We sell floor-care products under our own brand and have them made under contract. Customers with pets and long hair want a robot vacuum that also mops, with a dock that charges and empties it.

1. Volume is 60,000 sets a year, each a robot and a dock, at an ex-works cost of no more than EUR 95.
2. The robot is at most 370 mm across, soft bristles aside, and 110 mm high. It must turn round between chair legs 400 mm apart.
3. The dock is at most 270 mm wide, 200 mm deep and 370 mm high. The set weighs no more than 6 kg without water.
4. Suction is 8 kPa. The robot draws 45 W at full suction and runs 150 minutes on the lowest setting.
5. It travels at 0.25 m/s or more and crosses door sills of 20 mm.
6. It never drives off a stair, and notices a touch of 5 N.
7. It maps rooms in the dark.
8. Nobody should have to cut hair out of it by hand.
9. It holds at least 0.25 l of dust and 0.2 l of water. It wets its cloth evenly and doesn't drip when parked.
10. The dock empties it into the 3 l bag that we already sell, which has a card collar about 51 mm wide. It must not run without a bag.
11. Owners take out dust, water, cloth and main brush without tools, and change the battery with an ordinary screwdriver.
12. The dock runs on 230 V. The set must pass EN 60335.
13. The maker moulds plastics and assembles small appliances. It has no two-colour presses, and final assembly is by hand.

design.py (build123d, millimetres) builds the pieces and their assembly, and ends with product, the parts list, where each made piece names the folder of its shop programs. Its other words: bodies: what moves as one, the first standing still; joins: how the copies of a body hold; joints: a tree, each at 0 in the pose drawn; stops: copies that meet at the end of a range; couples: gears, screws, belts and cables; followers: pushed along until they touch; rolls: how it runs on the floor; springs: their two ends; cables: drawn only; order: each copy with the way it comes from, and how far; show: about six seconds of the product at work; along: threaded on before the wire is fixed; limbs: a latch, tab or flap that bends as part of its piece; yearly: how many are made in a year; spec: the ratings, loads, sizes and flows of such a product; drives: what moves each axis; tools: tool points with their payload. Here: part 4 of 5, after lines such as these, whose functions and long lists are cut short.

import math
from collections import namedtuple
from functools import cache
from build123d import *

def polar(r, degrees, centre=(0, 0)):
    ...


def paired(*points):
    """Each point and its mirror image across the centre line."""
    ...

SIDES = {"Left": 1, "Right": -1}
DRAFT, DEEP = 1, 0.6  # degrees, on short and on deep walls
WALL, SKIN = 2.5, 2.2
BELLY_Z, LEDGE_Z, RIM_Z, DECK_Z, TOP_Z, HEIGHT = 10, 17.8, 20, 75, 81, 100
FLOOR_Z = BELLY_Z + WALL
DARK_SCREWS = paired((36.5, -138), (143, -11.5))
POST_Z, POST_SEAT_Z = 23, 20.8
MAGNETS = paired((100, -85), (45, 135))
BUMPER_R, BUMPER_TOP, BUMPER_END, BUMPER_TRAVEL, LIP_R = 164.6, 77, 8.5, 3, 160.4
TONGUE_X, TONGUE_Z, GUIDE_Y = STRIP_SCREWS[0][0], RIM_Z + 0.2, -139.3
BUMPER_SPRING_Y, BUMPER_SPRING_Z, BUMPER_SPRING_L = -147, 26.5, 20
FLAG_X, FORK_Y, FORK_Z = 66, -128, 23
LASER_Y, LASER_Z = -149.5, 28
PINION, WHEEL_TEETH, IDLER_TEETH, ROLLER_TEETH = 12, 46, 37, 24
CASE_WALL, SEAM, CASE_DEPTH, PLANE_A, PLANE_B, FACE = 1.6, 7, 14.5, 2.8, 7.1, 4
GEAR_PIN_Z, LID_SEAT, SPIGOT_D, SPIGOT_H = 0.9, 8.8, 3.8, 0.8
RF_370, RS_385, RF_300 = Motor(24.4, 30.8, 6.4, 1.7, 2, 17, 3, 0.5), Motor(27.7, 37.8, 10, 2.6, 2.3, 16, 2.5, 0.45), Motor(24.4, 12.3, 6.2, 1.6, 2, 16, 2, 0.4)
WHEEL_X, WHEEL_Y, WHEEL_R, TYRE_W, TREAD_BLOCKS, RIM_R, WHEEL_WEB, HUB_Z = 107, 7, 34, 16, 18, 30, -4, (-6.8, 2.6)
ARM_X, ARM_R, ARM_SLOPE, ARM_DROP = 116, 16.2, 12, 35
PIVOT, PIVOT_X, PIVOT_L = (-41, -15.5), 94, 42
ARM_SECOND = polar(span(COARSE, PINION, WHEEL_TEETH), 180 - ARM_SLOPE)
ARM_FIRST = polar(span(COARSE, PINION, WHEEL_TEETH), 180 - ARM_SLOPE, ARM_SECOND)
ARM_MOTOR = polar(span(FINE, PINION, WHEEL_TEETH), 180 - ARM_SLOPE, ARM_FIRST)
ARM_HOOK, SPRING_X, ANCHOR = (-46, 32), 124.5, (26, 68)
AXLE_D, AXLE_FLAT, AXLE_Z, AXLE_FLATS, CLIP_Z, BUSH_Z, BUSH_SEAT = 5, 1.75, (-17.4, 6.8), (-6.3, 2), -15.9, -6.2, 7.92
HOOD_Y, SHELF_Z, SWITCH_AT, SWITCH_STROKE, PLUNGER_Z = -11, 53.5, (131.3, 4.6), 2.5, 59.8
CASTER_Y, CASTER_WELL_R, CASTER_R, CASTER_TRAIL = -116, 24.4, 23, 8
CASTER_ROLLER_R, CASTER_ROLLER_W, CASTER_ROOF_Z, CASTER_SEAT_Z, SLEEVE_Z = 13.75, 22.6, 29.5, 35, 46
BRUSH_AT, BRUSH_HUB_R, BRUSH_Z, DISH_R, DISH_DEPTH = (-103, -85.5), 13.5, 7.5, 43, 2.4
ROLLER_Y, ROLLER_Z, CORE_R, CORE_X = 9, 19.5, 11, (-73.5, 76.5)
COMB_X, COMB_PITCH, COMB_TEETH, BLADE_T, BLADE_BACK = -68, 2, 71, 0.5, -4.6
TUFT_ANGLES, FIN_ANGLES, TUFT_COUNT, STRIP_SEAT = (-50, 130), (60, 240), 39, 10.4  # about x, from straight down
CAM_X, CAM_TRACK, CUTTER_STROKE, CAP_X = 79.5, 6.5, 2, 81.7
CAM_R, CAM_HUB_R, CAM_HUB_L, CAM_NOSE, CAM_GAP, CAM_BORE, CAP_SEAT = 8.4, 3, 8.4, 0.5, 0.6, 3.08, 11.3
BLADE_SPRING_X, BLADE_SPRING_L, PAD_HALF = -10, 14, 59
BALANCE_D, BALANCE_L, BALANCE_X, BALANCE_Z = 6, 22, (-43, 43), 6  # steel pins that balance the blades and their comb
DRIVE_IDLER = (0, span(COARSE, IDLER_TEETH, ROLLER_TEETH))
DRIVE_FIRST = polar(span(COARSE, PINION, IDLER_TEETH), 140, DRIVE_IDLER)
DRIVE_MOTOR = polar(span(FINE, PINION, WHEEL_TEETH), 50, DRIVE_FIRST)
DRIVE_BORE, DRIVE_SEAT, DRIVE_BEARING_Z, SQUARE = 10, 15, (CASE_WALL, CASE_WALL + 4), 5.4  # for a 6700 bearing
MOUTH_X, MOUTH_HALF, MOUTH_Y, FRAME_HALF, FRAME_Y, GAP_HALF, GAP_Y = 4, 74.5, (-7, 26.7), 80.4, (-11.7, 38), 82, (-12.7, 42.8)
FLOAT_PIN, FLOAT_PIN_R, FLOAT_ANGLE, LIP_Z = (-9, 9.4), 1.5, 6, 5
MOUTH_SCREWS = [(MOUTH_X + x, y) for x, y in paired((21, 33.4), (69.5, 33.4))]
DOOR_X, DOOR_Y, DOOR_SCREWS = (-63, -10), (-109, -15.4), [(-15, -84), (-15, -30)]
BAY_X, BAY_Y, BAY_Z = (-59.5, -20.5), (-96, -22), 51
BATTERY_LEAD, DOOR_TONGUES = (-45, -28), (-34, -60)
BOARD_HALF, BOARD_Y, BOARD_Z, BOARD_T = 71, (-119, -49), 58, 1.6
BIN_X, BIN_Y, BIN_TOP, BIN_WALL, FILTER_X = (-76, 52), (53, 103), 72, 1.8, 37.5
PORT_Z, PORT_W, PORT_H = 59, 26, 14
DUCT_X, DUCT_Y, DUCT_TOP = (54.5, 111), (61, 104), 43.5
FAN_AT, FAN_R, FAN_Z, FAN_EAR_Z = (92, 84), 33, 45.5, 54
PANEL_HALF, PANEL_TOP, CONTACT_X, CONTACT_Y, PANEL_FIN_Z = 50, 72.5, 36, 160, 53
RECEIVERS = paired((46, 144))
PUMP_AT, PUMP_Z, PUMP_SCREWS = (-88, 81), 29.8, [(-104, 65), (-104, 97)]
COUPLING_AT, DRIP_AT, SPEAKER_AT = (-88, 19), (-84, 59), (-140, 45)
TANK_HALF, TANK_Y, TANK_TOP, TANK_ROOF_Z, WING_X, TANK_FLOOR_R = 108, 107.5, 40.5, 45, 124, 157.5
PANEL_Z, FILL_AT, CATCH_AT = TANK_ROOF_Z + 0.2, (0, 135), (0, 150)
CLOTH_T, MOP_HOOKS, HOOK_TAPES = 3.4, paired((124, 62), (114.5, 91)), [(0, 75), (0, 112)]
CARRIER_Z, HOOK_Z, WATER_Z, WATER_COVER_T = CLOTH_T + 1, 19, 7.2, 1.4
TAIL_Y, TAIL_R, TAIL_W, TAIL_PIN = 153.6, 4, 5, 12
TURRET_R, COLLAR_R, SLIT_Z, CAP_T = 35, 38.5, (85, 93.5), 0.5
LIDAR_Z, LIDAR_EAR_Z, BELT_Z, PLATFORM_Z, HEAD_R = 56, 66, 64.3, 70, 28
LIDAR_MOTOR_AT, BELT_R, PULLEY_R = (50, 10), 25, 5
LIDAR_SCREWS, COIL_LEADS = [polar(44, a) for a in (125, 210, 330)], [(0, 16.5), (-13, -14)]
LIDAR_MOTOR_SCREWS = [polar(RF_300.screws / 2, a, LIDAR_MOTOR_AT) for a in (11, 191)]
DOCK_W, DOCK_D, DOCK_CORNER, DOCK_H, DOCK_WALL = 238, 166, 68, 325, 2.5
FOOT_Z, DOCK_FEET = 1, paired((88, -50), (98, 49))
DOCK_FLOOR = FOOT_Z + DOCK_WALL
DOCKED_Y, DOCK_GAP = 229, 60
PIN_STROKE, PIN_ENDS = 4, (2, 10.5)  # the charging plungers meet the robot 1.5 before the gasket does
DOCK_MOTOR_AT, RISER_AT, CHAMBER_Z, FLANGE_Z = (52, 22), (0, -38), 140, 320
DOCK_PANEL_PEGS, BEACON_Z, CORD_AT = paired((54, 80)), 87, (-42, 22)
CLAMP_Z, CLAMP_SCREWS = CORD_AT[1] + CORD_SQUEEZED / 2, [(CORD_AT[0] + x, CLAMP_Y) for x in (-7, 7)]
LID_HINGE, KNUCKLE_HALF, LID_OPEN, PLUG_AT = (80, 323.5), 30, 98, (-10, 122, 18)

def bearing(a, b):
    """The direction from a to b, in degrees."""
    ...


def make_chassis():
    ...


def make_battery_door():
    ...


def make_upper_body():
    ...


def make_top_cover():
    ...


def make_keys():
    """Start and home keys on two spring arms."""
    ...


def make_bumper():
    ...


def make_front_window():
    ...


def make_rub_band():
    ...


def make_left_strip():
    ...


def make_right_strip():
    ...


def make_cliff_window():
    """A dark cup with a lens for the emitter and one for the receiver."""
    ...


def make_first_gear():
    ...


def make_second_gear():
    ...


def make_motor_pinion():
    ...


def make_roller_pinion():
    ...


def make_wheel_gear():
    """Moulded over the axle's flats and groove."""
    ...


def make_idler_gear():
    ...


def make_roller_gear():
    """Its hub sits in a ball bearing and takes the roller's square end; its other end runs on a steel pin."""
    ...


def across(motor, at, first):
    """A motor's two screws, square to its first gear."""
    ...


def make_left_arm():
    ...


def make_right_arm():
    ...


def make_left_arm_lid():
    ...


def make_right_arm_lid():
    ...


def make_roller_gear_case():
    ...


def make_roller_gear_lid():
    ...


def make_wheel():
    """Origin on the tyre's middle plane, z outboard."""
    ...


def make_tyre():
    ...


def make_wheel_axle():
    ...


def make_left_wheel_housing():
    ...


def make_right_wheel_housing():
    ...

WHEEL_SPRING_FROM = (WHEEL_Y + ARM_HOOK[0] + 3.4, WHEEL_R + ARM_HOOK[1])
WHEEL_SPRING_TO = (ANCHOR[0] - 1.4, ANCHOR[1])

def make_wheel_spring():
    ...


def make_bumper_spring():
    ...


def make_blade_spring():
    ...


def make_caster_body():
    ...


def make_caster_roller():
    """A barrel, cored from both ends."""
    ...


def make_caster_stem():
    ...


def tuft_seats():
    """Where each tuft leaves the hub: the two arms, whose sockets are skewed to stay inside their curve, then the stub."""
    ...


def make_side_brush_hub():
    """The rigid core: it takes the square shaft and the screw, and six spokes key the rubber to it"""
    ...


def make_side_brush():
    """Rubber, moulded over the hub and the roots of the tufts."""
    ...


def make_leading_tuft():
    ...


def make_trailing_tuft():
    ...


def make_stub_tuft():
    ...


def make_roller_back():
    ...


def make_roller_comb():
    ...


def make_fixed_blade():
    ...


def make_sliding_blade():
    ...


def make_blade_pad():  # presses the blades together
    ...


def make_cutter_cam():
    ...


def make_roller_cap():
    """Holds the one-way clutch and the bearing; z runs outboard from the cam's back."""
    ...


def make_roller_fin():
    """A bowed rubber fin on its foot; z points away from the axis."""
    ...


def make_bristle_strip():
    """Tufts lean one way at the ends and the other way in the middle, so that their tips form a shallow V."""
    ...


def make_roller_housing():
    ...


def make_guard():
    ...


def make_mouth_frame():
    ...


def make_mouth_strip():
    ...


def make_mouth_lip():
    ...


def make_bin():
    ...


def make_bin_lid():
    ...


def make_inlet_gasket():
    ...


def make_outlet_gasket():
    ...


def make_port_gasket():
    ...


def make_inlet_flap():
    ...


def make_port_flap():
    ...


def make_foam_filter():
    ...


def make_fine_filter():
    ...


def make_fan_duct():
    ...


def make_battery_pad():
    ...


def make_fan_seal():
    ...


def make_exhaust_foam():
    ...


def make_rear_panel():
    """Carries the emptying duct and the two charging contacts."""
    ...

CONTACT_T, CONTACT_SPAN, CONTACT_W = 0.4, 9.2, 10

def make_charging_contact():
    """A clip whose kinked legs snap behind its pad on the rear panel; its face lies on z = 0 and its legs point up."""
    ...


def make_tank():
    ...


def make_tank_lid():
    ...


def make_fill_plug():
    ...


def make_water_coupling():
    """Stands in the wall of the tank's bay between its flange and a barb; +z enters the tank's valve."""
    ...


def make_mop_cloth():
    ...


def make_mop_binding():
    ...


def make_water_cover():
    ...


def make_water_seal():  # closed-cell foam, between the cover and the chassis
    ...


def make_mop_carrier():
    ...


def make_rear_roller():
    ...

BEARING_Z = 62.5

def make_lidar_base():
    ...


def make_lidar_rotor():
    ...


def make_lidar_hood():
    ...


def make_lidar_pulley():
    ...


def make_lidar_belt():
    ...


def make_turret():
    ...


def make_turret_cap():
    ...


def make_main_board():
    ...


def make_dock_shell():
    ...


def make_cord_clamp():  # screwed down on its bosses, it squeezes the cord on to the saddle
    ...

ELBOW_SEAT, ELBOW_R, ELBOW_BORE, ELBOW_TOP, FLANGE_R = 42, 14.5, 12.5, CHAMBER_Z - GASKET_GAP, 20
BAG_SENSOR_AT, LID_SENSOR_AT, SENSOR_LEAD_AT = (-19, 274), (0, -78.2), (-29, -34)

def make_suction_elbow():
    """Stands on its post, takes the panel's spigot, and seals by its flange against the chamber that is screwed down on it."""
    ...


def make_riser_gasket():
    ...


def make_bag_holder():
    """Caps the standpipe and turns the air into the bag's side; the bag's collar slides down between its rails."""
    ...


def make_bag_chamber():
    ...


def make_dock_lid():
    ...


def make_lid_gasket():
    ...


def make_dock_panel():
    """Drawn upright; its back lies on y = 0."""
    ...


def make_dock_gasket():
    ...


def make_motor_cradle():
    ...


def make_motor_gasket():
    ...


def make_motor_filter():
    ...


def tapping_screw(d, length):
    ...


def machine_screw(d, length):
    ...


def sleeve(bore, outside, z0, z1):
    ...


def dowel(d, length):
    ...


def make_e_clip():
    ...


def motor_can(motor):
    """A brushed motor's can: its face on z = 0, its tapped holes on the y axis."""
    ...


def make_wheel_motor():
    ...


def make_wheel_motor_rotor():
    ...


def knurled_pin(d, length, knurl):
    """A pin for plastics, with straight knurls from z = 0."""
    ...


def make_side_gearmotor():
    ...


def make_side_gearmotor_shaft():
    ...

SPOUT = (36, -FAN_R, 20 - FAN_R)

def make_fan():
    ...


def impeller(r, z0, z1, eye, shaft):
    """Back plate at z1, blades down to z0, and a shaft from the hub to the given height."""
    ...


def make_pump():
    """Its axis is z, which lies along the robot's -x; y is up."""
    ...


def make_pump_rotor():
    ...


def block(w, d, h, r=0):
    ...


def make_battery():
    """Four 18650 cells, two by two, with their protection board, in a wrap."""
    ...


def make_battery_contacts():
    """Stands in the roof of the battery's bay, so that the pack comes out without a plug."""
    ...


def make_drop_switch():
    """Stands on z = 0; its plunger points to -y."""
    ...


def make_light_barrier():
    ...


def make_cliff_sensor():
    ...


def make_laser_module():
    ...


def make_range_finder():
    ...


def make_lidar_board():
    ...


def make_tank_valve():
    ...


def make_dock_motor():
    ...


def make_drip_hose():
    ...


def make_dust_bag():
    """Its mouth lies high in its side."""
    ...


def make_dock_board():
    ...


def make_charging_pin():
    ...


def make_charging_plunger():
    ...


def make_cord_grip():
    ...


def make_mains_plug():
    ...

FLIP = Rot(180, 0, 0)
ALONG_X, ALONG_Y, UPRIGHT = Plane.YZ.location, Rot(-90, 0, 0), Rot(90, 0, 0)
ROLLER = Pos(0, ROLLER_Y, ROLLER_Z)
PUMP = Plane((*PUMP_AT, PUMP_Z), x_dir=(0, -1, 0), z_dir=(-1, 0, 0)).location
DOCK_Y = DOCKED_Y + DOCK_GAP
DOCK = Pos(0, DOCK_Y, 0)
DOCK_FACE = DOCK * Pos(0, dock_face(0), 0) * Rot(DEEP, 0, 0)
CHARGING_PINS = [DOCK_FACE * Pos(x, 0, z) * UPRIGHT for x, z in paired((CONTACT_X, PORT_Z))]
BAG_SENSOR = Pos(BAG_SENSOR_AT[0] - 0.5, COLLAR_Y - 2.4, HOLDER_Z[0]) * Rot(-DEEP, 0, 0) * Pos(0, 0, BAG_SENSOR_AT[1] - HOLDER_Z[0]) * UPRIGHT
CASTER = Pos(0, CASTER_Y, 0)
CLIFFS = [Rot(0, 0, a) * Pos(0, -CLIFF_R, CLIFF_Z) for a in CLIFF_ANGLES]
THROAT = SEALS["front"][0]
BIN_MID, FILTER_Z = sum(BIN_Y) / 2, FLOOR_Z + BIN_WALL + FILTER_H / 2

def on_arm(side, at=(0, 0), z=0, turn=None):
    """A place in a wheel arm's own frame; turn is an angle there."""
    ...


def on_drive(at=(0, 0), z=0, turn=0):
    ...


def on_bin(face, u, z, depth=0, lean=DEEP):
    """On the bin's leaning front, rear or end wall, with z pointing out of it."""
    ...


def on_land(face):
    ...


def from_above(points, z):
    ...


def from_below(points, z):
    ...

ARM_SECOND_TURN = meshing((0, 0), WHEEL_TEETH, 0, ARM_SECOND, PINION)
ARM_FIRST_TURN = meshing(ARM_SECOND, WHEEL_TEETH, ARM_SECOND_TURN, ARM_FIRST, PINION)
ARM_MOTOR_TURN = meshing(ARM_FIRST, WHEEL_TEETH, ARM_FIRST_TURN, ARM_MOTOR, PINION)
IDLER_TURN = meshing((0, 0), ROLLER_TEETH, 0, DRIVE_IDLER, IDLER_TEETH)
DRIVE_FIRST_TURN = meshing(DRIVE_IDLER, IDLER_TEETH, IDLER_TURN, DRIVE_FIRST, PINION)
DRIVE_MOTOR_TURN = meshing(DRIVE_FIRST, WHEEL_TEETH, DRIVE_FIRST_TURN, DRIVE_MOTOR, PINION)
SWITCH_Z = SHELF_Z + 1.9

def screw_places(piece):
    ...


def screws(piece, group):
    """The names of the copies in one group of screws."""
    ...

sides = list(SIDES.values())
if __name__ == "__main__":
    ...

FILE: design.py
    first_gear, second_gear, pinion, wheel_gear, axle, tyre = make_first_gear(), make_second_gear(), make_motor_pinion(), make_wheel_gear(), make_wheel_axle(), make_tyre()
    wheel_motor, wheel_rotor, e_clip, gear_pin, pivot_pin = make_wheel_motor(), make_wheel_motor_rotor(), make_e_clip(), dowel(2, 12), dowel(3, PIVOT_L)
    bush, wheel_spring, bumper_spring, drop_switch, plunger = sleeve(5.04, 8, BUSH_Z - 0.1, 1.7), make_wheel_spring(), make_bumper_spring(), make_drop_switch(), sleeve(0, 2, -7.7, 1.9 - SWITCH_STROKE)
    fin, bristles, barrier, cliff_sensor, magnet = make_roller_fin(), make_bristle_strip(), make_light_barrier(), make_cliff_sensor(), sleeve(0, 6, 0, 2)
    contact, charging_pin, tape, hinge_pin = make_charging_contact(), make_charging_pin(), block(200, 20, 0.5), knurled_pin(2, 12, 4.5)
    spring_way = (0, WHEEL_SPRING_TO[0] - WHEEL_SPRING_FROM[0], WHEEL_SPRING_TO[1] - WHEEL_SPRING_FROM[1])
    brush = Pos(*BRUSH_AT, 0)
    assembly = Compound(children=[
        Pos() * make_chassis(),  # Chassis-1
        Pos() * make_upper_body(),  # Upper body-1
        Pos() * make_top_cover(),  # Top cover-1
        *[Pos(*at, z) * magnet for z in (DECK_Z + SKIN - 2, DECK_Z + SKIN) for at in MAGNETS],  # Magnet
        Pos() * make_keys(),  # Keys-1
        Pos() * make_battery_door(),  # Battery door-1
        Pos(sum(BAY_X) / 2, sum(BAY_Y) / 2, FLOOR_Z) * make_battery_pad(),  # Battery pad-1
        Pos(sum(BAY_X) / 2, sum(BAY_Y) / 2, BAY_Z - 37) * make_battery(),  # Battery-1
        Pos(*BATTERY_LEAD, BAY_Z) * make_battery_contacts(),  # Battery contacts-1
        Pos(0, 0, BOARD_Z) * make_main_board(),  # Main board-1
        Pos(SPEAKER_AT[0] - 2.5, SPEAKER_AT[1], FLOOR_Z + 12.5) * ALONG_X * sleeve(0, 24, 0, 5),  # Speaker-1
        Pos() * make_bumper(),  # Bumper-1
        Pos() * make_left_strip(),  # Left strip-1
        Pos() * make_right_strip(),  # Right strip-1
        Pos() * make_rub_band(),  # Rub band-1

        Pos() * make_front_window(),  # Front window-1
        *[Pos(x, y, BUMPER_SPRING_Z) * ALONG_Y * bumper_spring for x, y in paired((TONGUE_X, BUMPER_SPRING_Y))],  # Bumper spring
        *[Pos(x, y, FORK_Z) * barrier for x, y in paired((FLAG_X, FORK_Y))],  # Light barrier
        Pos(0, 0, LASER_Z) * make_laser_module(),  # Laser module-1
        *[place * make_cliff_window() for place in CLIFFS],  # Cliff window
        *[place * cliff_sensor for place in CLIFFS],  # Cliff sensor
        on_arm(1) * make_left_arm(),  # Left arm-1
        on_arm(-1) * make_right_arm(),  # Right arm-1
        on_arm(1) * make_left_arm_lid(),  # Left arm lid-1
        on_arm(-1) * make_right_arm_lid(),  # Right arm lid-1
        Pos() * make_left_wheel_housing(),  # Left wheel housing-1
        Pos() * make_right_wheel_housing(),  # Right wheel housing-1
        *[on_arm(s, PIVOT, PIVOT_X - ARM_X) * pivot_pin for s in sides],  # Pivot pin
        *[on_arm(s, ARM_MOTOR, 0, bearing(ARM_MOTOR, ARM_FIRST) + 90 - 90 * s) * wheel_motor for s in sides],  # Wheel motor
        *[on_arm(s, ARM_MOTOR) * wheel_rotor for s in sides],  # Wheel motor rotor
        *[on_arm(s, ARM_MOTOR, PLANE_A, ARM_MOTOR_TURN) * pinion for s in sides],  # Motor pinion
        *[on_arm(s, ARM_FIRST, PLANE_A, ARM_FIRST_TURN) * first_gear for s in sides],  # First gear
        *[on_arm(s, ARM_SECOND, PLANE_B + FACE, ARM_SECOND_TURN) * FLIP * second_gear for s in sides],  # Second gear
        *[on_arm(s, at, GEAR_PIN_Z) * gear_pin for s in sides for at in (ARM_FIRST, ARM_SECOND)],  # Gear pin
        *[on_arm(s, z=PLANE_A) * wheel_gear for s in sides],  # Wheel gear
        *[on_arm(s) * axle for s in sides],  # Wheel axle
        *[on_arm(s) * bush for s in sides],  # Axle bush
        *[on_arm(s, z=WHEEL_X - ARM_X) * make_wheel() for s in sides],  # Wheel
        *[on_arm(s, z=WHEEL_X - ARM_X) * tyre for s in sides],  # Tyre
        *[on_arm(s, z=CLIP_Z - 0.62, turn=270) * e_clip for s in sides],  # Clip
        *[Plane((s * SPRING_X, *WHEEL_SPRING_FROM), z_dir=spring_way).location * wheel_spring for s in sides],  # Wheel spring
        *[Pos(*at, SWITCH_Z) * drop_switch for at in paired(SWITCH_AT)],  # Drop switch
        *[Pos(*at, PLUNGER_Z) * ALONG_Y * plunger for at in paired(SWITCH_AT)],  # Drop switch plunger
        CASTER * make_caster_body(),  # Caster body-1
        CASTER * Pos(0, 0, CASTER_ROOF_Z) * make_caster_stem(),  # Caster stem-1
        CASTER * Pos(0, 0, SLEEVE_Z + 0.22) * e_clip,  # Clip-3
        CASTER * Pos(0, CASTER_TRAIL, CASTER_ROLLER_R) * ALONG_X * make_caster_roller(),  # Caster roller-1
        CASTER * Pos(-15, CASTER_TRAIL, CASTER_ROLLER_R) * ALONG_X * dowel(3, 30),  # Caster axle-1
        Pos() * make_side_gearmotor(),  # Side gearmotor-1
        brush * make_side_gearmotor_shaft(),  # Side gearmotor shaft-1
        brush * make_side_brush_hub(),  # Side brush hub-1
        brush * make_side_brush(),  # Side brush-1
        brush * tuft_seats()[0].location * make_leading_tuft(),  # Leading tuft-1
        brush * tuft_seats()[1].location * make_trailing_tuft(),  # Trailing tuft-1
        brush * tuft_seats()[2].location * make_stub_tuft(),  # Stub tuft-1
        brush * Pos(0, 0, 6.2) * FLIP * machine_screw(3, 8),  # Brush screw-1
        Pos() * make_roller_housing(),  # Roller housing-1
        on_drive() * make_roller_gear_case(),  # Roller gear case-1
        on_drive() * make_roller_gear_lid(),  # Roller gear lid-1
        on_drive(DRIVE_MOTOR, 0, bearing(DRIVE_MOTOR, DRIVE_FIRST)) * motor_can(RS_385),  # Roller motor-1
        on_drive(DRIVE_MOTOR) * sleeve(0, RS_385.shaft - 0.01, -RS_385.length, PLANE_A + FACE),  # Roller motor rotor-1
        *[on_drive(at, CASE_WALL) * machine_screw(RS_385.thread, 4) for at in across(RS_385, DRIVE_MOTOR, DRIVE_FIRST)],  # Motor screw M2.5
        on_drive(DRIVE_MOTOR, PLANE_A, DRIVE_MOTOR_TURN) * make_roller_pinion(),  # Roller pinion-1
        on_drive(DRIVE_FIRST, PLANE_A, DRIVE_FIRST_TURN) * first_gear,  # First gear-3
        on_drive(DRIVE_IDLER, PLANE_B, IDLER_TURN) * make_idler_gear(),  # Idler gear-1
        *[on_drive(at, GEAR_PIN_Z) * gear_pin for at in (DRIVE_FIRST, DRIVE_IDLER)],  # Gear pin
        on_drive() * make_roller_gear(),  # Roller gear-1
        on_drive() * sleeve(12.5, DRIVE_SEAT, *DRIVE_BEARING_Z),  # Drive bearing outer-1
        on_drive() * sleeve(DRIVE_BORE, 12.4, *DRIVE_BEARING_Z),  # Drive bearing inner-1
        on_drive(z=CASE_DEPTH) * FLIP * knurled_pin(3, 8, 3),  # Drive pin-1
        ROLLER * make_roller_comb(),  # Roller comb-1
        ROLLER * make_roller_back(),  # Roller back-1
        *[ROLLER * Pos(x - BALANCE_L / 2, 0, BALANCE_Z) * ALONG_X * dowel(BALANCE_D, BALANCE_L) for x in BALANCE_X],  # Balance pin
        *[ROLLER * Rot(180 + a, 0, 0) * Pos(0, 0, STRIP_SEAT) * bristles for a in TUFT_ANGLES],  # Bristle strip
        *[ROLLER * Rot(180 + a, 0, 0) * Pos(0, 0, STRIP_SEAT) * fin for a in FIN_ANGLES],  # Roller fin
        ROLLER * UPRIGHT * make_fixed_blade(),  # Fixed blade-1
        ROLLER * Pos(0, BLADE_T + 0.02, 0) * UPRIGHT * make_sliding_blade(),  # Sliding blade-1
        ROLLER * Pos(0, -BLADE_T, 0) * UPRIGHT * make_blade_pad(),  # Blade pad-1
        ROLLER * Pos(BLADE_SPRING_X, BLADE_T / 2, 0) * ALONG_X * make_blade_spring(),  # Blade spring-1
        ROLLER * Pos(CORE_X[1] - 9.5, 0, 0) * ALONG_X * knurled_pin(3, 26, 8.5),  # Roller shaft-1
        ROLLER * Pos(CAP_X - CAM_GAP, 0, 0) * ALONG_X * make_cutter_cam(),  # Cutter cam-1
        ROLLER * Pos(CAP_X, 0, 0) * ALONG_X * make_roller_cap(),  # Roller cap-1
        ROLLER * Pos(CAP_X, 0, 0) * ALONG_X * sleeve(6.03, 10, 0, 8),  # Clutch-1
        ROLLER * Pos(CAP_X + CAP_SEAT - 3, 0, 0) * ALONG_X * sleeve(4.4, 7, 0, 3),  # Roller bearing outer-1
        ROLLER * Pos(CAP_X + CAP_SEAT - 3, 0, 0) * ALONG_X * sleeve(3, 4.3, 0, 3),  # Roller bearing inner-1
        Pos() * make_guard(),  # Guard-1
        Pos() * make_mouth_frame(),  # Mouth frame-1
        Pos() * make_mouth_lip(),  # Mouth lip-1
        Pos() * make_mouth_strip(),  # Mouth strip-1
        *[place * tapping_screw(2.2, 6.5) for place in from_below(MOUTH_SCREWS, 3.9)],  # Mouth screw
        Pos() * make_bin(),  # Bin-1
        Pos() * make_bin_lid(),  # Bin lid-1
        on_land("front") * make_inlet_gasket(),  # Inlet gasket-1
        on_bin("front", *THROAT, -BIN_WALL - 0.5) * make_inlet_flap(),  # Inlet flap-1
        on_land("end") * make_outlet_gasket(),  # Outlet gasket-1
        on_land("rear") * make_port_gasket(),  # Port gasket-1
        on_bin("rear", 0, PORT_Z) * make_port_flap(),  # Port flap-1
        Pos(FILTER_X, BIN_MID, FILTER_Z) * ALONG_X * make_fine_filter(),  # Fine filter-1
        Pos(FILTER_X - 3, BIN_MID, FILTER_Z) * ALONG_X * make_foam_filter(),  # Foam filter-1
        Pos() * make_fan_duct(),  # Fan duct-1
        Pos(*FAN_AT, DUCT_TOP) * make_fan_seal(),  # Fan seal-1
        Pos(*FAN_AT, FAN_Z) * make_fan(),  # Fan-1
        Pos(*FAN_AT, FAN_Z) * impeller(26, 3, 18.6, 11, 25.9),  # Fan impeller-1
        Pos(FAN_AT[0] + SPOUT[0], FAN_AT[1] + SPOUT[1] + 10, FAN_Z + 10.5) * ALONG_X * make_exhaust_foam(),  # Exhaust foam-1
        Pos() * make_rear_panel(),  # Rear panel-1
        *[Pos(x, CONTACT_Y + CONTACT_T, z) * UPRIGHT * Rot(0, 0, 90) * contact for x, z in paired((CONTACT_X, PORT_Z))],  # Charging contact
        *[place * block(7, 8, 20, 1) for place in from_above(RECEIVERS, TANK_ROOF_Z)],  # Dock receiver
        PUMP * make_pump(),  # Pump-1
        PUMP * make_pump_rotor(),  # Pump rotor-1
        Pos(COUPLING_AT[0], TANK_Y - 2.65, COUPLING_AT[1]) * ALONG_Y * make_water_coupling(),  # Water coupling-1
        Pos(COUPLING_AT[0], PUMP_AT[1] + 11.3, COUPLING_AT[1]) * ALONG_Y * sleeve(3.1, 5, 0, 11),  # Feed hose-1
        Pos() * make_drip_hose(),  # Drip hose-1
        Pos() * make_tank(),  # Tank-1
        Pos() * make_tank_lid(),  # Tank lid-1
        Pos(*FILL_AT, TANK_TOP) * make_fill_plug(),  # Fill plug-1
        Pos(COUPLING_AT[0], TANK_Y + 0.25, COUPLING_AT[1]) * ALONG_Y * make_tank_valve(),  # Tank valve-1
        Pos() * make_mop_carrier(),  # Mop carrier-1
        Pos(0, 0, WATER_Z) * make_water_cover(),  # Water cover-1
        Pos(*DRIP_AT, WATER_Z + WATER_COVER_T) * make_water_seal(),  # Water seal-1
        *[Pos(*at, CARRIER_Z - 0.5) * tape for at in HOOK_TAPES],  # Hook tape
        *[Pos(*at, CARRIER_Z - 1) * tape for at in HOOK_TAPES],  # Loop tape
        Pos() * make_mop_cloth(),  # Mop cloth-1
        Pos() * make_mop_binding(),  # Mop binding-1
        Pos(0, TAIL_Y, TAIL_R) * ALONG_X * make_rear_roller(),  # Rear roller-1
        Pos(-TAIL_PIN / 2, TAIL_Y, TAIL_R) * ALONG_X * dowel(1.5, TAIL_PIN),  # Rear roller pin-1
        Pos() * make_turret(),  # Turret-1
        Pos(0, 0, HEIGHT - CAP_T) * make_turret_cap(),  # Turret cap-1
        Pos() * make_lidar_base(),  # Lidar base-1
        *[place * tapping_screw(2.6, 10) for place in from_below(LIDAR_SCREWS, LIDAR_EAR_Z - 1.6)],  # Lidar screw
        Pos(0, 0, LIDAR_Z) * make_lidar_board(),  # Lidar board-1
        Pos(0, 0, BEARING_Z) * sleeve(17, 19.9, 0, 5),  # Lidar bearing inner-1
        Pos(0, 0, BEARING_Z) * sleeve(20, 26, 0, 5),  # Lidar bearing outer-1
        Pos(0, 0, LIDAR_Z + 2) * sleeve(31, 35, 0, 7),  # Fixed coil-1
        Pos(0, 0, PLATFORM_Z - 9) * sleeve(36, 40, 0, 7),  # Turning coil-1
        Pos() * make_lidar_rotor(),  # Lidar rotor-1
        Pos() * make_range_finder(),  # Range finder-1
        Pos() * make_lidar_hood(),  # Lidar hood-1
        Pos(*LIDAR_MOTOR_AT, LIDAR_Z) * Rot(0, 0, bearing(*LIDAR_MOTOR_SCREWS) + 90) * motor_can(RF_300),  # Lidar motor-1
        Pos(*LIDAR_MOTOR_AT, LIDAR_Z) * sleeve(0, RF_300.shaft, -RF_300.length, BELT_Z + 2.2 - LIDAR_Z),  # Lidar motor rotor-1
        *[place * machine_screw(2, 4) for place in from_above(LIDAR_MOTOR_SCREWS, LIDAR_Z + 2)],  # Motor screw M2
        Pos(*LIDAR_MOTOR_AT, BELT_Z) * make_lidar_pulley(),  # Lidar pulley-1
        Pos(0, 0, BELT_Z) * make_lidar_belt(),  # Lidar belt-1
        DOCK * make_dock_shell(),  # Dock shell-1
        *[DOCK * place * sleeve(0, 10, -3, 0) for place in from_above(DOCK_FEET, 3)],  # Foot
        DOCK_FACE * make_dock_panel(),  # Dock panel-1
        DOCK_FACE * Pos(0, -2, PORT_Z) * UPRIGHT * make_dock_gasket(),  # Dock gasket-1
        *[place * charging_pin for place in CHARGING_PINS],  # Charging pin
        *[place * make_charging_plunger() for place in CHARGING_PINS],  # Charging plunger
        DOCK_FACE * Pos(0, DOCK_WALL, BEACON_Z) * ALONG_Y * block(30, 12, 5, 1),  # Beacon-1
        DOCK * Pos(0, 0, 10) * make_dock_board(),  # Dock board-1
        DOCK * Pos(CORD_AT[0], DOCK_D / 2 - 2.6, CORD_AT[1]) * ALONG_Y * make_cord_grip(),  # Cord grip-1
        DOCK * Pos(0, 0, CLAMP_Z) * make_cord_clamp(),  # Cord clamp-1
        DOCK * Pos(PLUG_AT) * ALONG_X * make_mains_plug(),  # Mains plug-1
        DOCK * Pos(*DOCK_MOTOR_AT, DOCK_FLOOR) * make_motor_cradle(),  # Motor cradle-1
        DOCK * Pos(*DOCK_MOTOR_AT, 0) * make_dock_motor(),  # Dock motor-1
        DOCK * Pos(*DOCK_MOTOR_AT, 240) * FLIP * impeller(44, 110, 126, 15, 227.9),  # Dock motor rotor-1
        DOCK * Pos(*DOCK_MOTOR_AT, CHAMBER_Z - 4) * make_motor_gasket(),  # Motor gasket-1
        DOCK * make_suction_elbow(),  # Suction elbow-1
        DOCK * Pos(*RISER_AT, ELBOW_TOP) * make_riser_gasket(),  # Riser gasket-1
        DOCK * make_bag_chamber(),  # Bag chamber-1
        DOCK * make_bag_holder(),  # Bag holder-1
        DOCK * BAG_SENSOR * block(6, 10, 4, 1),  # Bag sensor-1
        DOCK * Pos(*LID_SENSOR_AT, FLANGE_Z - SKIN) * FLIP * block(8, 3, 5),  # Lid sensor-1
        DOCK * Pos(*DOCK_MOTOR_AT, CHAMBER_Z + SKIN) * make_motor_filter(),  # Motor filter-1
        DOCK * make_dust_bag(),  # Dust bag-1
        DOCK * make_dock_lid(),  # Dock lid-1
        DOCK * Pos(0, 0, DOCK_H - 3) * make_lid_gasket(),  # Lid gasket-1
        DOCK * Pos(*LID_SENSOR_AT, DOCK_H - 2.5) * sleeve(0, 4, 0, 3),  # Lid magnet-1
        *[DOCK * Pos(s * (KNUCKLE_HALF + 5.3), *LID_HINGE) * Rot(0, -90 * s, 0) * hinge_pin for s in sides],  # Hinge pin
        *[place * tapping_screw(2.6, 8) for place in screw_places("Screw 2.6x8")],  # Screw 2.6x8
        *[place * tapping_screw(2.2, 6.5) for place in screw_places("Screw 2.2x6.5")],  # Screw 2.2x6.5
        *[place * tapping_screw(3.5, 13) for place in screw_places("Screw 3.5x13")],  # Screw 3.5x13
        *[place * tapping_screw(3.5, 13) for place in from_below(DARK_SCREWS, POST_SEAT_Z)],  # Black screw
        *[place * tapping_screw(2.9, 9.5) for place in from_below(DOOR_SCREWS, FLOOR_Z - 0.1)],  # Door screw
        *[place * machine_screw(3, 4) for place in screw_places("Motor screw M3")],  # Motor screw M3
    ])


# ---------------------------------------------------------------- product
WHITE, GREY, BLACK, SMOKE = "#f2f2f0 plastic", "#939b9e plastic", "#161616 plastic", "#201d1c plastic"
MADE = {
    ("ABS", WHITE): ["Chassis", "Upper body", "Battery door", "Bumper", "Left strip", "Right strip", "Roller housing", "Fan duct", "Mop carrier", "Water cover", "Turret", "Dock lid"],
    ("ABS V0", WHITE): ["Dock shell"],
    ("ABS V0", GREY): ["Bag chamber", "Bag holder", "Suction elbow", "Cord clamp"],
    ("ABS", "#e4e4e2 plastic"): ["Top cover"],
    ("PC", "#e4e4e2 plastic"): ["Keys"],
    ("PC-ABS", GREY): ["Left arm", "Right arm", "Left arm lid", "Right arm lid", "Roller gear case", "Roller gear lid"],
    ("ABS", GREY): ["Guard", "Mouth frame", "Mouth strip", "Roller cap", "Bin lid"],
    ("ABS", BLACK): ["Left wheel housing", "Right wheel housing", "Wheel", "Roller comb", "Roller back", "Lidar base", "Lidar rotor", "Lidar hood", "Lidar pulley", "Side brush hub"],
    ("PC", BLACK): ["Front window", "Cliff window", "Rear panel", "Dock panel"],  # black to the eye, clear to infrared
    ("ABS", "clear"): ["Bin"],
    ("ABS", SMOKE): ["Tank", "Tank lid"],
    ("acetal (POM)", WHITE): ["First gear", "Wheel gear", "Roller gear", "Water coupling", "Rear roller"],
    ("PA6", "#e8e0c8 plastic"): ["Idler gear"],
    ("PA6-GF30", "#e8e0c8 plastic"): ["Second gear"],
    ("acetal (POM)", GREY): ["Caster body"],
    ("PA6", BLACK): ["Caster roller"],
    ("TPE", "black rubber"): ["Tyre", "Side brush", "Roller fin", "Mouth lip"],
    ("silicone", "#8a8a8a rubber"): ["Fill plug"],
    ("rubber EPDM", "black rubber"): ["Motor cradle", "Inlet flap", "Port flap"],
    ("foam", "#2a2a2a foam"): ["Battery pad", "Blade pad", "Inlet gasket", "Outlet gasket", "Port gasket", "Foam filter", "Fan seal", "Exhaust foam", "Dock gasket", "Motor gasket", "Motor filter", "Lid gasket",
                               "Water seal", "Riser gasket"],
    ("fabric", "#474947 fabric"): ["Mop cloth"],
    ("brass C360", "brass"): ["Motor pinion", "Roller pinion"],
    ("tool steel O1", "steel"): ["Cutter cam"],
    ("stainless steel 303", "stainless steel"): ["Wheel axle"],
    ("stainless steel 304", "stainless steel"): ["Caster stem"],
    ("stainless steel 420", "stainless steel"): ["Fixed blade", "Sliding blade"],
    ("spring steel", "steel"): ["Wheel spring", "Bumper spring", "Blade spring"],
    ("brass C260", "nickel"): ["Charging contact"],
    ("aluminium 5052-H32", "#a8987c paint"): ["Turret cap"],
    ("FR4", "#1d6b3a plastic"): ["Main board"]}
STANDARD = {
    "Screw 2.6x8": "TAPPING 2.6x8", "Screw 2.2x6.5": "TAPPING 2.2x6.5", "Screw 3.5x13": "TAPPING 3.5x13", "Door screw": "TAPPING 2.9x9.5", "Black screw": "TAPPING 3.5x13", "Mouth screw": "TAPPING 2.2x6.5",
    "Motor screw M3": "ISO7045 M3x4", "Motor screw M2.5": "ISO7045 M2.5x4", "Motor screw M2": "ISO7045 M2x4", "Brush screw": "ISO7045 M3x8",  # each with a locking patch
    "Lidar screw": "TAPPING 2.6x10", "Clip": "DIN6799 3.2", "Magnet": "MAGNET 6x2", "Lid magnet": "MAGNET 4x3", "Foot": "FOOT 10x3",
    "Gear pin": "ISO2338 2x12", "Pivot pin": f"ISO2338 3x{PIVOT_L}", "Caster axle": "ISO2338 3x30", "Rear roller pin": "ISO2338 1.5x12", "Balance pin": f"ISO2338 {BALANCE_D}x{BALANCE_L}",
    "Roller bearing outer": "BEARING 683", "Roller bearing inner": "BEARING 683", "Lidar bearing outer": "BEARING 6803", "Lidar bearing inner": "BEARING 6803"}
# What is sold as a unit: its name, then each part of it with finish, material and grams.
UNITS = {
    "DC motor RF-370 12 V 5400 rpm with Hall encoder": {"Wheel motor": ("zinc steel", "steel", 55), "Wheel motor rotor": ("steel", "steel", 3)},
    "DC motor RS-385 14.4 V 10000 rpm 12 W": {"Roller motor": ("zinc steel", "steel", 79), "Roller motor rotor": ("steel", "steel", 1.1)},
    "DC motor RF-300 5 V 1500 rpm": {"Lidar motor": ("zinc steel", "steel", 21), "Lidar motor rotor": ("steel", "steel", 0.5)},
    "side brush gear motor 14.4 V 2 W, 45:1, 180 rpm": {"Side gearmotor": (GREY, "ABS", 66), "Side gearmotor shaft": (BLACK, "acetal (POM)", 4)},
    "brushless blower fan motor 14.4 V 30 W, 40000 rpm, 8 kPa": {"Fan": (BLACK, "PBT-GF30", 105), "Fan impeller": (WHITE, "PBT-GF30", 30)},
    "peristaltic pump with gear motor 5 V 0.5 W": {"Pump": (WHITE, "acetal (POM)", 32), "Pump rotor": (BLACK, "acetal (POM)", 3)},
    "suction fan motor 230 V 650 W with thermal fuse": {"Dock motor": ("zinc steel", "steel", 1000), "Dock motor rotor": ("aluminium", "aluminium", 50)},
    "detector switch 30 V 0.1 A, 2.5 mm stroke": {"Drop switch": (BLACK, "PBT-GF30", 0.8), "Drop switch plunger": (WHITE, "acetal (POM)", 0.1)},
    "lithium-ion battery pack 4S1P 14.4 V 3200 mAh with protection board and thermistor": {"Battery": ("#2a62b8 plastic", "PVC", 210)},
    "speaker 24 mm 8 ohm 1 W": {"Speaker": (BLACK, "steel", 7)},
    "slotted light barrier 3.3 V on its board": {"Light barrier": (BLACK, "PC", 1.5)},
    "infrared cliff sensor 3.3 V": {"Cliff sensor": (BLACK, "PC", 2.5)},
    "line laser and camera module 5 V 1 W, class 1": {"Laser module": (BLACK, "PC", 18)},
    "infrared receiver and emitter module 38 kHz 3.3 V": {"Dock receiver": (BLACK, "PC", 1.5)},
    "laser range finder module 5 V 1 W, class 1": {"Range finder": (BLACK, "PC", 34)},
    "lidar interface module 5 V with photodiode, optical fork and coil driver": {"Lidar board": ("#1d6b3a plastic", "FR4", 8)},
    "wireless power coil 35 mm": {"Fixed coil": ("copper", "copper", 7)},
    "wireless power coil 40 mm": {"Turning coil": ("copper", "copper", 8)},
    "self-adhesive rubber strip 2.5 x 0.8": {"Rub band": ("#6a6a6a rubber", "TPE", 1.1)},
    "round drive belt 1.5 mm": {"Lidar belt": ("black rubber", "rubber", 0.5)},
    "sintered bronze bush 5x8x8": {"Axle bush": ("bronze", "sintered bronze", 1.7)},
    "knurled steel pin 2x12": {"Hinge pin": ("steel", "steel", 0.3)},
    "knurled hardened steel pin 3x26, ground to m6": {"Roller shaft": ("steel", "steel", 1.4)},
    "knurled hardened steel pin 3x8": {"Drive pin": ("steel", "steel", 0.4)},
    "deep-groove bearing 6700 2RS, 10x15x4": {"Drive bearing outer": ("steel", "steel", 1.1), "Drive bearing inner": ("steel", "steel", 0.8)},
    "battery contact block, 4 sprung poles, 8 A": {"Battery contacts": (BLACK, "PBT-GF30", 1.5)},
    "one-way roller clutch HF0608 6x10x8 with knurled cup": {"Clutch": ("steel", "steel", 2.2)},
    "nylon bristle strip, tufted": {"Bristle strip": ("#1c1c1c plastic", "PA6", 3)},
    "nylon bristle tuft, curved": {"Leading tuft": ("#a4a4a4 plastic", "PA6", 0.3)},
    "nylon bristle tuft, straight": {"Trailing tuft": ("#a4a4a4 plastic", "PA6", 0.3)},
    "nylon bristle tuft, short": {"Stub tuft": ("#a4a4a4 plastic", "PA6", 0.1)},
    "pleated filter cassette, class E11": {"Fine filter": (WHITE, "PP", 9)},
    "silicone slit valve 7 mm, with two flanges": {"Tank valve": ("#8a8a8a rubber", "silicone", 0.3)},
    "hook and loop fastener 20 mm": {"Hook tape": ("#d8d8d8 fabric", "fabric", 1.2), "Loop tape": ("#d8d8d8 fabric", "fabric", 1)},
    "silicone hose 3x5, 11 long": {"Feed hose": ("#e0e0dc rubber", "silicone", 0.2)},
    "silicone hose 3x5, 30 long": {"Drip hose": ("#e0e0dc rubber", "silicone", 0.5)},
    "binding tape 10 mm": {"Mop binding": ("#6b6e75 fabric", "fabric", 3)},
    "spring-loaded charging pin 5 mm, 2 A, 4 mm stroke, 0.7 N, with barbed barrel": {"Charging pin": ("nickel", "brass", 1.6), "Charging plunger": ("nickel", "brass", 0.4)},
    "infrared beacon module 5 V with left and right beam and a receiver": {"Beacon": (BLACK, "PC", 2)},
    "reflective infrared switch 5 V": {"Bag sensor": (BLACK, "PC", 0.5)},
    "Hall switch 5 V, potted": {"Lid sensor": (BLACK, "PBT-GF30", 0.3)},
    "class II supply and timer module 230 V to 19 V 1 A and 5 V 0.3 A, with fuse, 10 A relay, current sensing and two interlock inputs": {"Dock board": ("#1d6b3a plastic", "FR4", 95)},
    "strain relief grommet 12 mm": {"Cord grip": ("black rubber", "rubber", 2)},
    "mains plug CEE 7/17 with cord": {"Mains plug": (BLACK, "PVC", 110)},
    "nonwoven dust bag 3 l with card collar and closing slide": {"Dust bag": ("#f0f0ea fabric", "fabric", 30)}}


def tapped(d, pitch, points, z0, z1):
    return [{"male": False, "d": d, "pitch": pitch, "from": [*at, z0], "to": [*at, z1]} for at in points]


pieces = {name: {"folder": name.lower().replace(" ", "_"), "material": material, "finish": finish} for (material, finish), names in MADE.items() for name in names}
pieces |= {name: {"bought": size} for name, size in STANDARD.items()}
pieces |= {name: {"bought": unit, "finish": finish, "material": material, "grams": grams} for unit, parts in UNITS.items() for name, (finish, material, grams) in parts.items()}
for name in ("Black screw", "Mouth screw", "Brush screw"):
    pieces[name]["finish"] = "blackened steel"
for name, motor in (("Wheel motor", RF_370), ("Roller motor", RS_385), ("Lidar motor", RF_300)):
    pieces[name]["threads"] = tapped(motor.thread, motor.pitch, [(0, motor.screws / 2), (0, -motor.screws / 2)], 0, -3.5)
pieces["Side gearmotor shaft"]["threads"] = tapped(3, 0.5, [(0, 0)], 7.8, 16)
for name in ("Charging contact", "Feed hose", "Drip hose", "Inlet flap", "Port flap"):
    pieces[name]["flexible"] = True

X, Y, Z = [1, 0, 0], [0, 1, 0], [0, 0, 1]
MINUS_X, MINUS_Y, MINUS_Z = [-1, 0, 0], [0, -1, 0], [0, 0, -1]


def one(*names):
    return [f"{name}-1" for name in names]


def copies(name, last, first=1):
    return [f"{name}-{k}" for k in range(first, last + 1)]


def point(place):
    return [round(v, 3) for v in place.position]


def hinge(name, on, at, axis, **more):
    return {"name": name, "type": "hinge", "on": on, "moves": name, "at": list(at), "axis": axis, **more}


def slide(name, on, at, axis, travel, **more):
    return {"name": name, "type": "slide", "on": on, "moves": name, "at": list(at), "axis": axis, "range": travel, **more}


def mesh(follows, drive, ratio, between):
    return {"follows": follows, "drive": drive, "ratio": ratio, "between": between}


def put(names, way=None, travel=60, **more):
    return {"put": names, **({"from": way, "travel": travel} if way else {}), **more}


def group(name, *steps):
    return {"group": name, "steps": list(steps)}


bodies = {
    "chassis": one("Chassis"),
    "bumper": one("Bumper", "Left strip", "Right strip", "Rub band", "Front window") + screws("Screw 2.6x8", "strips"),
    "caster": one("Caster body", "Caster stem", "Caster axle") + ["Clip-3"],
    "caster roller": one("Caster roller"),
    "rear roller": one("Rear roller"),
    "side brush": one("Side gearmotor shaft", "Side brush hub", "Side brush", "Leading tuft", "Trailing tuft", "Stub tuft", "Brush screw"),
    "roller": one("Roller gear", "Roller comb", "Roller back", "Fixed blade", "Blade pad", "Blade spring", "Roller shaft", "Roller bearing inner", "Drive bearing inner") + copies("Bristle strip", 2) + copies("Roller fin", 2) + copies("Balance pin", 2),
    "roller idler": one("Idler gear"),
    "roller first gear": ["First gear-3"],
    "roller motor": ["Roller motor rotor-1", "Roller pinion-1"],
    "cutter cam": one("Cutter cam"),
    "cutter": one("Sliding blade"),
    "mouth": one("Mouth frame", "Mouth lip", "Mouth strip") + copies("Mouth screw", 4),
    "lidar": one("Lidar rotor", "Lidar bearing outer", "Turning coil", "Range finder", "Lidar hood") + screws("Screw 2.2x6.5", "head"),
    "lidar motor": one("Lidar motor rotor", "Lidar pulley"),
    "fan": one("Fan impeller"),
    "pump": one("Pump rotor"),
    "dock": one("Dock shell", "Dock panel", "Dock gasket", "Beacon", "Dock board", "Cord grip", "Mains plug", "Motor cradle", "Dock motor", "Motor gasket", "Bag chamber", "Motor filter", "Dust bag",
                "Cord clamp", "Suction elbow", "Riser gasket", "Bag holder", "Bag sensor", "Lid sensor")
    + copies("Foot", 4) + copies("Charging pin", 2) + copies("Hinge pin", 2) + screws("Screw 2.6x8", "dock board") + screws("Screw 3.5x13", "dock"),
    "dock lid": one("Dock lid", "Lid gasket", "Lid magnet"),
    "dock fan": one("Dock motor rotor")}

JOINS = {
    # TPE and rubber are bonded over a primer, and pinions with retaining compound.
    "glue": [("Rub band", "Bumper"), ("Front window", "Bumper"), ("Battery pad", "Battery door"), ("Turret cap", "Turret"), ("Fixed coil", "Lidar base"), ("Turning coil", "Lidar rotor"), ("Lidar hood", "Lidar rotor"),
             ("Inlet gasket", "Bin"), ("Outlet gasket", "Bin"), ("Port gasket", "Bin"), ("Inlet flap", "Bin"), ("Port flap", "Bin"), ("Exhaust foam", "Fan"),
             ("Dock panel", "Dock shell"), ("Dock gasket", "Dock panel"), ("Beacon", "Dock shell"), ("Lid gasket", "Dock lid"), ("Speaker", "Chassis"), ("Fan seal", "Fan duct"), ("Motor gasket", "Dock motor"),
             ("Suction elbow", "Dock panel"), ("Riser gasket", "Suction elbow"), ("Bag holder", "Bag chamber"), ("Bag sensor", "Bag holder"), ("Lid sensor", "Bag chamber"), ("Lid magnet", "Dock lid"),
             ("Water seal", "Water cover"), ("Roller pinion", "Roller motor rotor"), ("Lidar pulley", "Lidar motor rotor")],
    "press": [("Caster stem", "Caster body"), ("Roller bearing outer", "Roller cap"), ("Clutch", "Roller cap"), ("Roller bearing inner", "Roller shaft"), ("Lidar bearing inner", "Lidar base"), ("Lidar bearing outer", "Lidar rotor"),
              ("Drive bearing outer", "Roller gear case"), ("Drive bearing inner", "Roller gear"), ("Drive pin", "Roller gear lid"), ("Fill plug", "Tank lid"), ("Tank valve", "Tank"),
              ("Cord grip", "Dock shell"), ("Roller shaft", "Roller back"), ("Motor filter", "Bag chamber"),
              ("Feed hose", "Water coupling"), ("Feed hose", "Pump"), ("Drip hose", "Pump"), ("Drip hose", "Chassis")],
    "snap": [("Bin lid", "Bin"), ("Water coupling", "Chassis"), ("Battery contacts", "Chassis"), ("Guard", "Chassis"), ("Tank", "Chassis"), ("Mop carrier", "Chassis"), ("Caster axle", "Caster body"), ("Rear roller pin", "Mop carrier")],
    "weld": [("Roller back", "Roller comb"), ("Tank lid", "Tank"), ("Water cover", "Mop carrier")],  # by ultrasound
    "overmould": [("Side brush", name) for name in ("Side brush hub", "Leading tuft", "Trailing tuft", "Stub tuft")],
    "rests": [("Dust bag", "Bag chamber")],
    "sew": [("Mop binding", "Mop cloth")]}
joins = [[*one(*pair), how] for how, pairs in JOINS.items() for pair in pairs]
joins += [[name, "Upper body-1", "glue"] for name in copies("Magnet", 4)] + [[name, "Top cover-1", "glue"] for name in copies("Magnet", 8, 5)]
joins += [[name, "Dock shell-1", "glue"] for name in copies("Foot", 4)]
joins += [[name, "Roller back-1", "glue"] for name in copies("Balance pin", 2)]
joins += [[*pair, "magnet"] for pair in zip(copies("Magnet", 4), copies("Magnet", 8, 5))]
for k, half in ((1, "Roller comb-1"), (2, "Roller back-1")):
    joins += [[f"Bristle strip-{k}", half, "glue"], [f"Roller fin-{k}", half, "glue"], [f"Charging contact-{k}", "Rear panel-1", "snap"], [f"Charging pin-{k}", "Dock panel-1", "snap"], [f"Hinge pin-{k}", "Bag chamber-1", "press"],
              [f"Dock receiver-{k}", "Chassis-1", "glue"], [f"Hook tape-{k}", "Mop carrier-1", "glue"], [f"Loop tape-{k}", "Mop cloth-1", "sew"]]

ROLLER_AXIS = (0, ROLLER_Y, ROLLER_Z)
joints = [
    slide("bumper", "chassis", (TONGUE_X, GUIDE_Y, TONGUE_Z + 1), Y, [0, BUMPER_TRAVEL]),
    hinge("caster", "chassis", (0, CASTER_Y, CASTER_SEAT_Z + 5), Z),
    hinge("caster roller", "caster", (0, CASTER_Y + CASTER_TRAIL, CASTER_ROLLER_R), X),
    hinge("rear roller", "chassis", (0, TAIL_Y, TAIL_R), X),
    hinge("side brush", "chassis", (*BRUSH_AT, RIM_Z), Z),
    hinge("roller", "chassis", ROLLER_AXIS, X),
    hinge("roller idler", "chassis", point(on_drive(DRIVE_IDLER, PLANE_B + 2)), X),
    hinge("roller first gear", "chassis", point(on_drive(DRIVE_FIRST, PLANE_B)), X),
    hinge("roller motor", "chassis", point(on_drive(DRIVE_MOTOR)), X),
    hinge("cutter cam", "roller", (CAP_X, ROLLER_Y, ROLLER_Z), X),
    slide("cutter", "roller", (0, ROLLER_Y, ROLLER_Z - CAM_TRACK), X, [-CUTTER_STROKE, 0]),
    hinge("mouth", "chassis", (MOUTH_X, *FLOAT_PIN), X, range=[0, FLOAT_ANGLE]),
    hinge("lidar", "chassis", (0, 0, BEARING_Z + 2.5), Z),
    hinge("lidar motor", "chassis", (*LIDAR_MOTOR_AT, LIDAR_Z), Z),
    hinge("fan", "chassis", (*FAN_AT, FAN_Z + 22), Z),
    hinge("pump", "chassis", (*PUMP_AT, PUMP_Z), X),
    slide("dock", "chassis", (0, DOCK_Y, PORT_Z), Y, [-DOCK_GAP, 400], comes_out=True),  # no guide joins them: the dock stands free and the robot backs up to it
    hinge("dock lid", "dock", (0, DOCK_Y + LID_HINGE[0], LID_HINGE[1]), MINUS_X, range=[0, LID_OPEN], holds_by="hand"),
    hinge("dock fan", "dock", (DOCK_MOTOR_AT[0], DOCK_Y + DOCK_MOTOR_AT[1], 60), Z)]
STAGE = WHEEL_TEETH / PINION
couples = [
    mesh("roller idler", "roller", -ROLLER_TEETH / IDLER_TEETH, one("Idler gear", "Roller gear")),
    mesh("roller first gear", "roller idler", -IDLER_TEETH / PINION, ["First gear-3", "Idler gear-1"]),
    mesh("roller motor", "roller first gear", -STAGE, ["Roller pinion-1", "First gear-3"]),
    {"follows": "lidar motor", "drive": "lidar", "between": one("Lidar pulley", "Lidar rotor"), "belt": "Lidar belt-1"}]
stops = [
    {"joint": "bumper", "at": 0, "between": one("Bumper", "Chassis")}, {"joint": "bumper", "at": BUMPER_TRAVEL, "between": one("Bumper", "Chassis")},
    {"joint": "mouth", "at": 0, "between": one("Mouth frame", "Guard")}, {"joint": "mouth", "at": FLOAT_ANGLE, "between": one("Mouth frame", "Roller housing")},
    {"joint": "dock", "at": -DOCK_GAP, "between": one("Dock panel", "Rear panel")}, {"joint": "dock lid", "at": LID_OPEN, "between": one("Dock lid", "Dock shell")}]
followers = [{"joint": "cutter", "between": one("Sliding blade", "Cutter cam"), "toward": 1}]
springs = [{"copy": f"Bumper spring-{k + 1}", "from": ["bumper", [x, y, BUMPER_SPRING_Z]], "to": ["chassis", [x, y + BUMPER_SPRING_L, BUMPER_SPRING_Z]]} for k, (x, y) in enumerate(paired((TONGUE_X, BUMPER_SPRING_Y)))]
springs += [{"copy": "Blade spring-1", "from": ["roller", [BLADE_SPRING_X, ROLLER_Y + BLADE_T / 2, ROLLER_Z]], "to": ["cutter", [BLADE_SPRING_X + BLADE_SPRING_L, ROLLER_Y + BLADE_T / 2, ROLLER_Z]]}]
# Torques are the motors', as rated and at stall or their driver's limit, times their ratios and 0.9 a gear stage.
drives = [
    {"joint": "side brush", "by": one("Side gearmotor", "Side gearmotor shaft"), "rated": 0.03, "peak": 0.12, "speed": 1080},
    {"joint": "roller", "by": one("Roller motor", "Roller motor rotor"), "rated": 0.055, "peak": 0.125, "speed": 7800},
    {"joint": "lidar", "by": one("Lidar motor", "Lidar motor rotor"), "rated": 0.002, "peak": 0.008, "speed": 1800},
    {"joint": "fan", "by": one("Fan", "Fan impeller"), "rated": 0.0055, "peak": 0.01, "speed": 240000},
    {"joint": "pump", "by": one("Pump", "Pump rotor"), "rated": 0.02, "peak": 0.06, "speed": 360},
    {"joint": "dock fan", "by": one("Dock motor", "Dock motor rotor"), "rated": 0.12, "peak": 0.3, "speed": 180000}]

for k, place in enumerate(CHARGING_PINS, 1):
    bodies[f"charging pin {k}"] = [f"Charging plunger-{k}"]
    joints += [slide(f"charging pin {k}", "dock", point(place * Pos(0, 0, 4)), [0, *polar(1, DEEP)], [0, PIN_STROKE])]
    followers += [{"joint": f"charging pin {k}", "between": [f"Charging plunger-{k}", f"Charging contact-{k}"], "toward": -1}]

wheel_modules = []
for k, (Side, s) in enumerate(SIDES.items(), 1):
    side, out, inward = Side.lower(), [s, 0, 0], [-s, 0, 0]
    case, cover, housing = one(f"{Side} arm", f"{Side} arm lid", f"{Side} wheel housing")
    motor, rotor, pinion_k, first, second, last, shaft, bush_k, hub, tyre_k, clip, pivot, switch, button = (f"{name}-{k}" for name in (
        "Wheel motor", "Wheel motor rotor", "Motor pinion", "First gear", "Second gear", "Wheel gear", "Wheel axle", "Axle bush", "Wheel", "Tyre", "Clip", "Pivot pin", "Drop switch", "Drop switch plunger"))
    gear_pins, arm, wheel = copies("Gear pin", 2 * k, 2 * k - 1), f"{side} arm", f"{side} wheel"
    bodies |= {arm: [case, cover, motor, bush_k, *gear_pins, *screws("Motor screw M3", Side), *screws("Screw 2.2x6.5", Side)], wheel: [shaft, last, hub, tyre_k, clip],
               f"{side} second gear": [second], f"{side} first gear": [first], f"{side} motor": [rotor, pinion_k], f"{side} drop switch": [button]}
    joins += [[pinion_k, rotor, "glue"], [last, shaft, "overmould"], [bush_k, case, "press"], [tyre_k, hub, "overmould"], [hub, shaft, "press"], [switch, housing, "press"]]
    joints += [
        hinge(arm, "chassis", point(on_arm(s, PIVOT)), MINUS_X, range=[0, ARM_DROP], lifted=True),
        hinge(wheel, arm, (s * WHEEL_X, WHEEL_Y, WHEEL_R), X),
        hinge(f"{side} second gear", arm, point(on_arm(s, ARM_SECOND, SEAM)), X),
        hinge(f"{side} first gear", arm, point(on_arm(s, ARM_FIRST, SEAM)), X),
        hinge(f"{side} motor", arm, point(on_arm(s, ARM_MOTOR)), X),
        slide(f"{side} drop switch", "chassis", (s * SWITCH_AT[0], SWITCH_AT[1], PLUNGER_Z), Y, [0, SWITCH_STROKE])]
    couples += [mesh(f"{side} second gear", wheel, -STAGE, [second, last]), mesh(f"{side} first gear", f"{side} second gear", -STAGE, [first, second]), mesh(f"{side} motor", f"{side} first gear", -STAGE, [pinion_k, first])]
    stops += [{"joint": arm, "at": at, "between": [case, housing]} for at in (0, ARM_DROP)]
    followers += [{"joint": f"{side} drop switch", "between": [button, cover], "toward": -1}]
    springs += [{"copy": f"Wheel spring-{k}", "from": [arm, [s * SPRING_X, *WHEEL_SPRING_FROM]], "to": ["chassis", [s * SPRING_X, *WHEEL_SPRING_TO]]}]
    drives += [{"joint": wheel, "by": [motor, rotor], "rated": 0.1, "peak": 0.5, "speed": 510}]
    wheel_modules += [
        group(f"{side} axle", put([shaft]), put([last], out, 10)),
        group(f"{side} tyred wheel", put([hub]), put([tyre_k], in_place="poured")),
        group(f"{side} module", put([case]), put([bush_k], inward, 15), put([motor, rotor], inward, 40), put(screws("Motor screw M3", Side), out, 20), put([pinion_k], out, 20), put(gear_pins, out, 20),
              put([f"@{side} axle"], out, 35), put([first], out, 20), put([second], out, 20), put([cover], out, 20), put(screws("Screw 2.2x6.5", Side), out, 20),
              put([f"@{side} tyred wheel"], inward, 45), put([clip], path=[[0, 0, 7], [-s * 30, 0, 0]]), put([pivot], out, 50), put([housing], Y, 100), put([switch, button], Z, 30), put([f"Wheel spring-{k}"], Z, 30)),
        put([f"@{side} module"], Z, 90)]

# The guard goes in tilted, front tabs first
order = [
    put(one("Chassis")),
    group("caster wheel", put(one("Caster roller")), put(one("Caster axle"), X, 40)),
    group("caster", put(one("Caster body")), put(one("Caster stem"), MINUS_Z, 50), put(["@caster wheel"], MINUS_Z, 40)),
    put(["@caster"], MINUS_Z, 60), put(["Clip-3"], path=[[-8, 0, 0], [0, 0, 30]]),
    put(copies("Cliff window", 3), Z), put(copies("Cliff sensor", 3), Z),
    put(one("Water coupling"), path=[[0, -12, 0], [0, 0, 50]]),
    group("roller drive", put(one("Roller gear case")), put(one("Roller motor", "Roller motor rotor"), X, 20), put(copies("Motor screw M2.5", 2), MINUS_X, 20), put(["Roller pinion-1"], MINUS_X, 20),
          put(copies("Gear pin", 6, 5), MINUS_X, 20), put(["First gear-3"], MINUS_X, 20), put(one("Drive bearing outer", "Drive bearing inner"), MINUS_X, 20), put(one("Idler gear"), MINUS_X, 20),
          put(one("Roller gear"), MINUS_X, 25), put(one("Roller gear lid"), MINUS_X, 20), put(one("Drive pin"), MINUS_X, 15), put(screws("Screw 2.2x6.5", "drive"), MINUS_X, 20), put(one("Roller housing"), X, 60)),
    put(["@roller drive"], Z, 80), put(screws("Screw 2.6x8", "tunnel"), Z, 70),
    *wheel_modules, put(screws("Screw 2.6x8", "wheels"), Z, 70),
    put(one("Side gearmotor", "Side gearmotor shaft"), Z, 70), put(screws("Screw 2.6x8", "side drive"), Z),
    put(one("Laser module") + copies("Light barrier", 2), Z), put(screws("Screw 2.6x8", "sensors"), Z),
    group("rear panel", put(one("Rear panel")), put(copies("Charging contact", 2), Y, 20)),
    put(["@rear panel"], Y, 70), put(one("Feed hose"), path=[[0, -6, 0], [0, 0, 50]]), put(one("Pump", "Pump rotor"), path=[[0, -6, 0], [0, 0, 60]]),
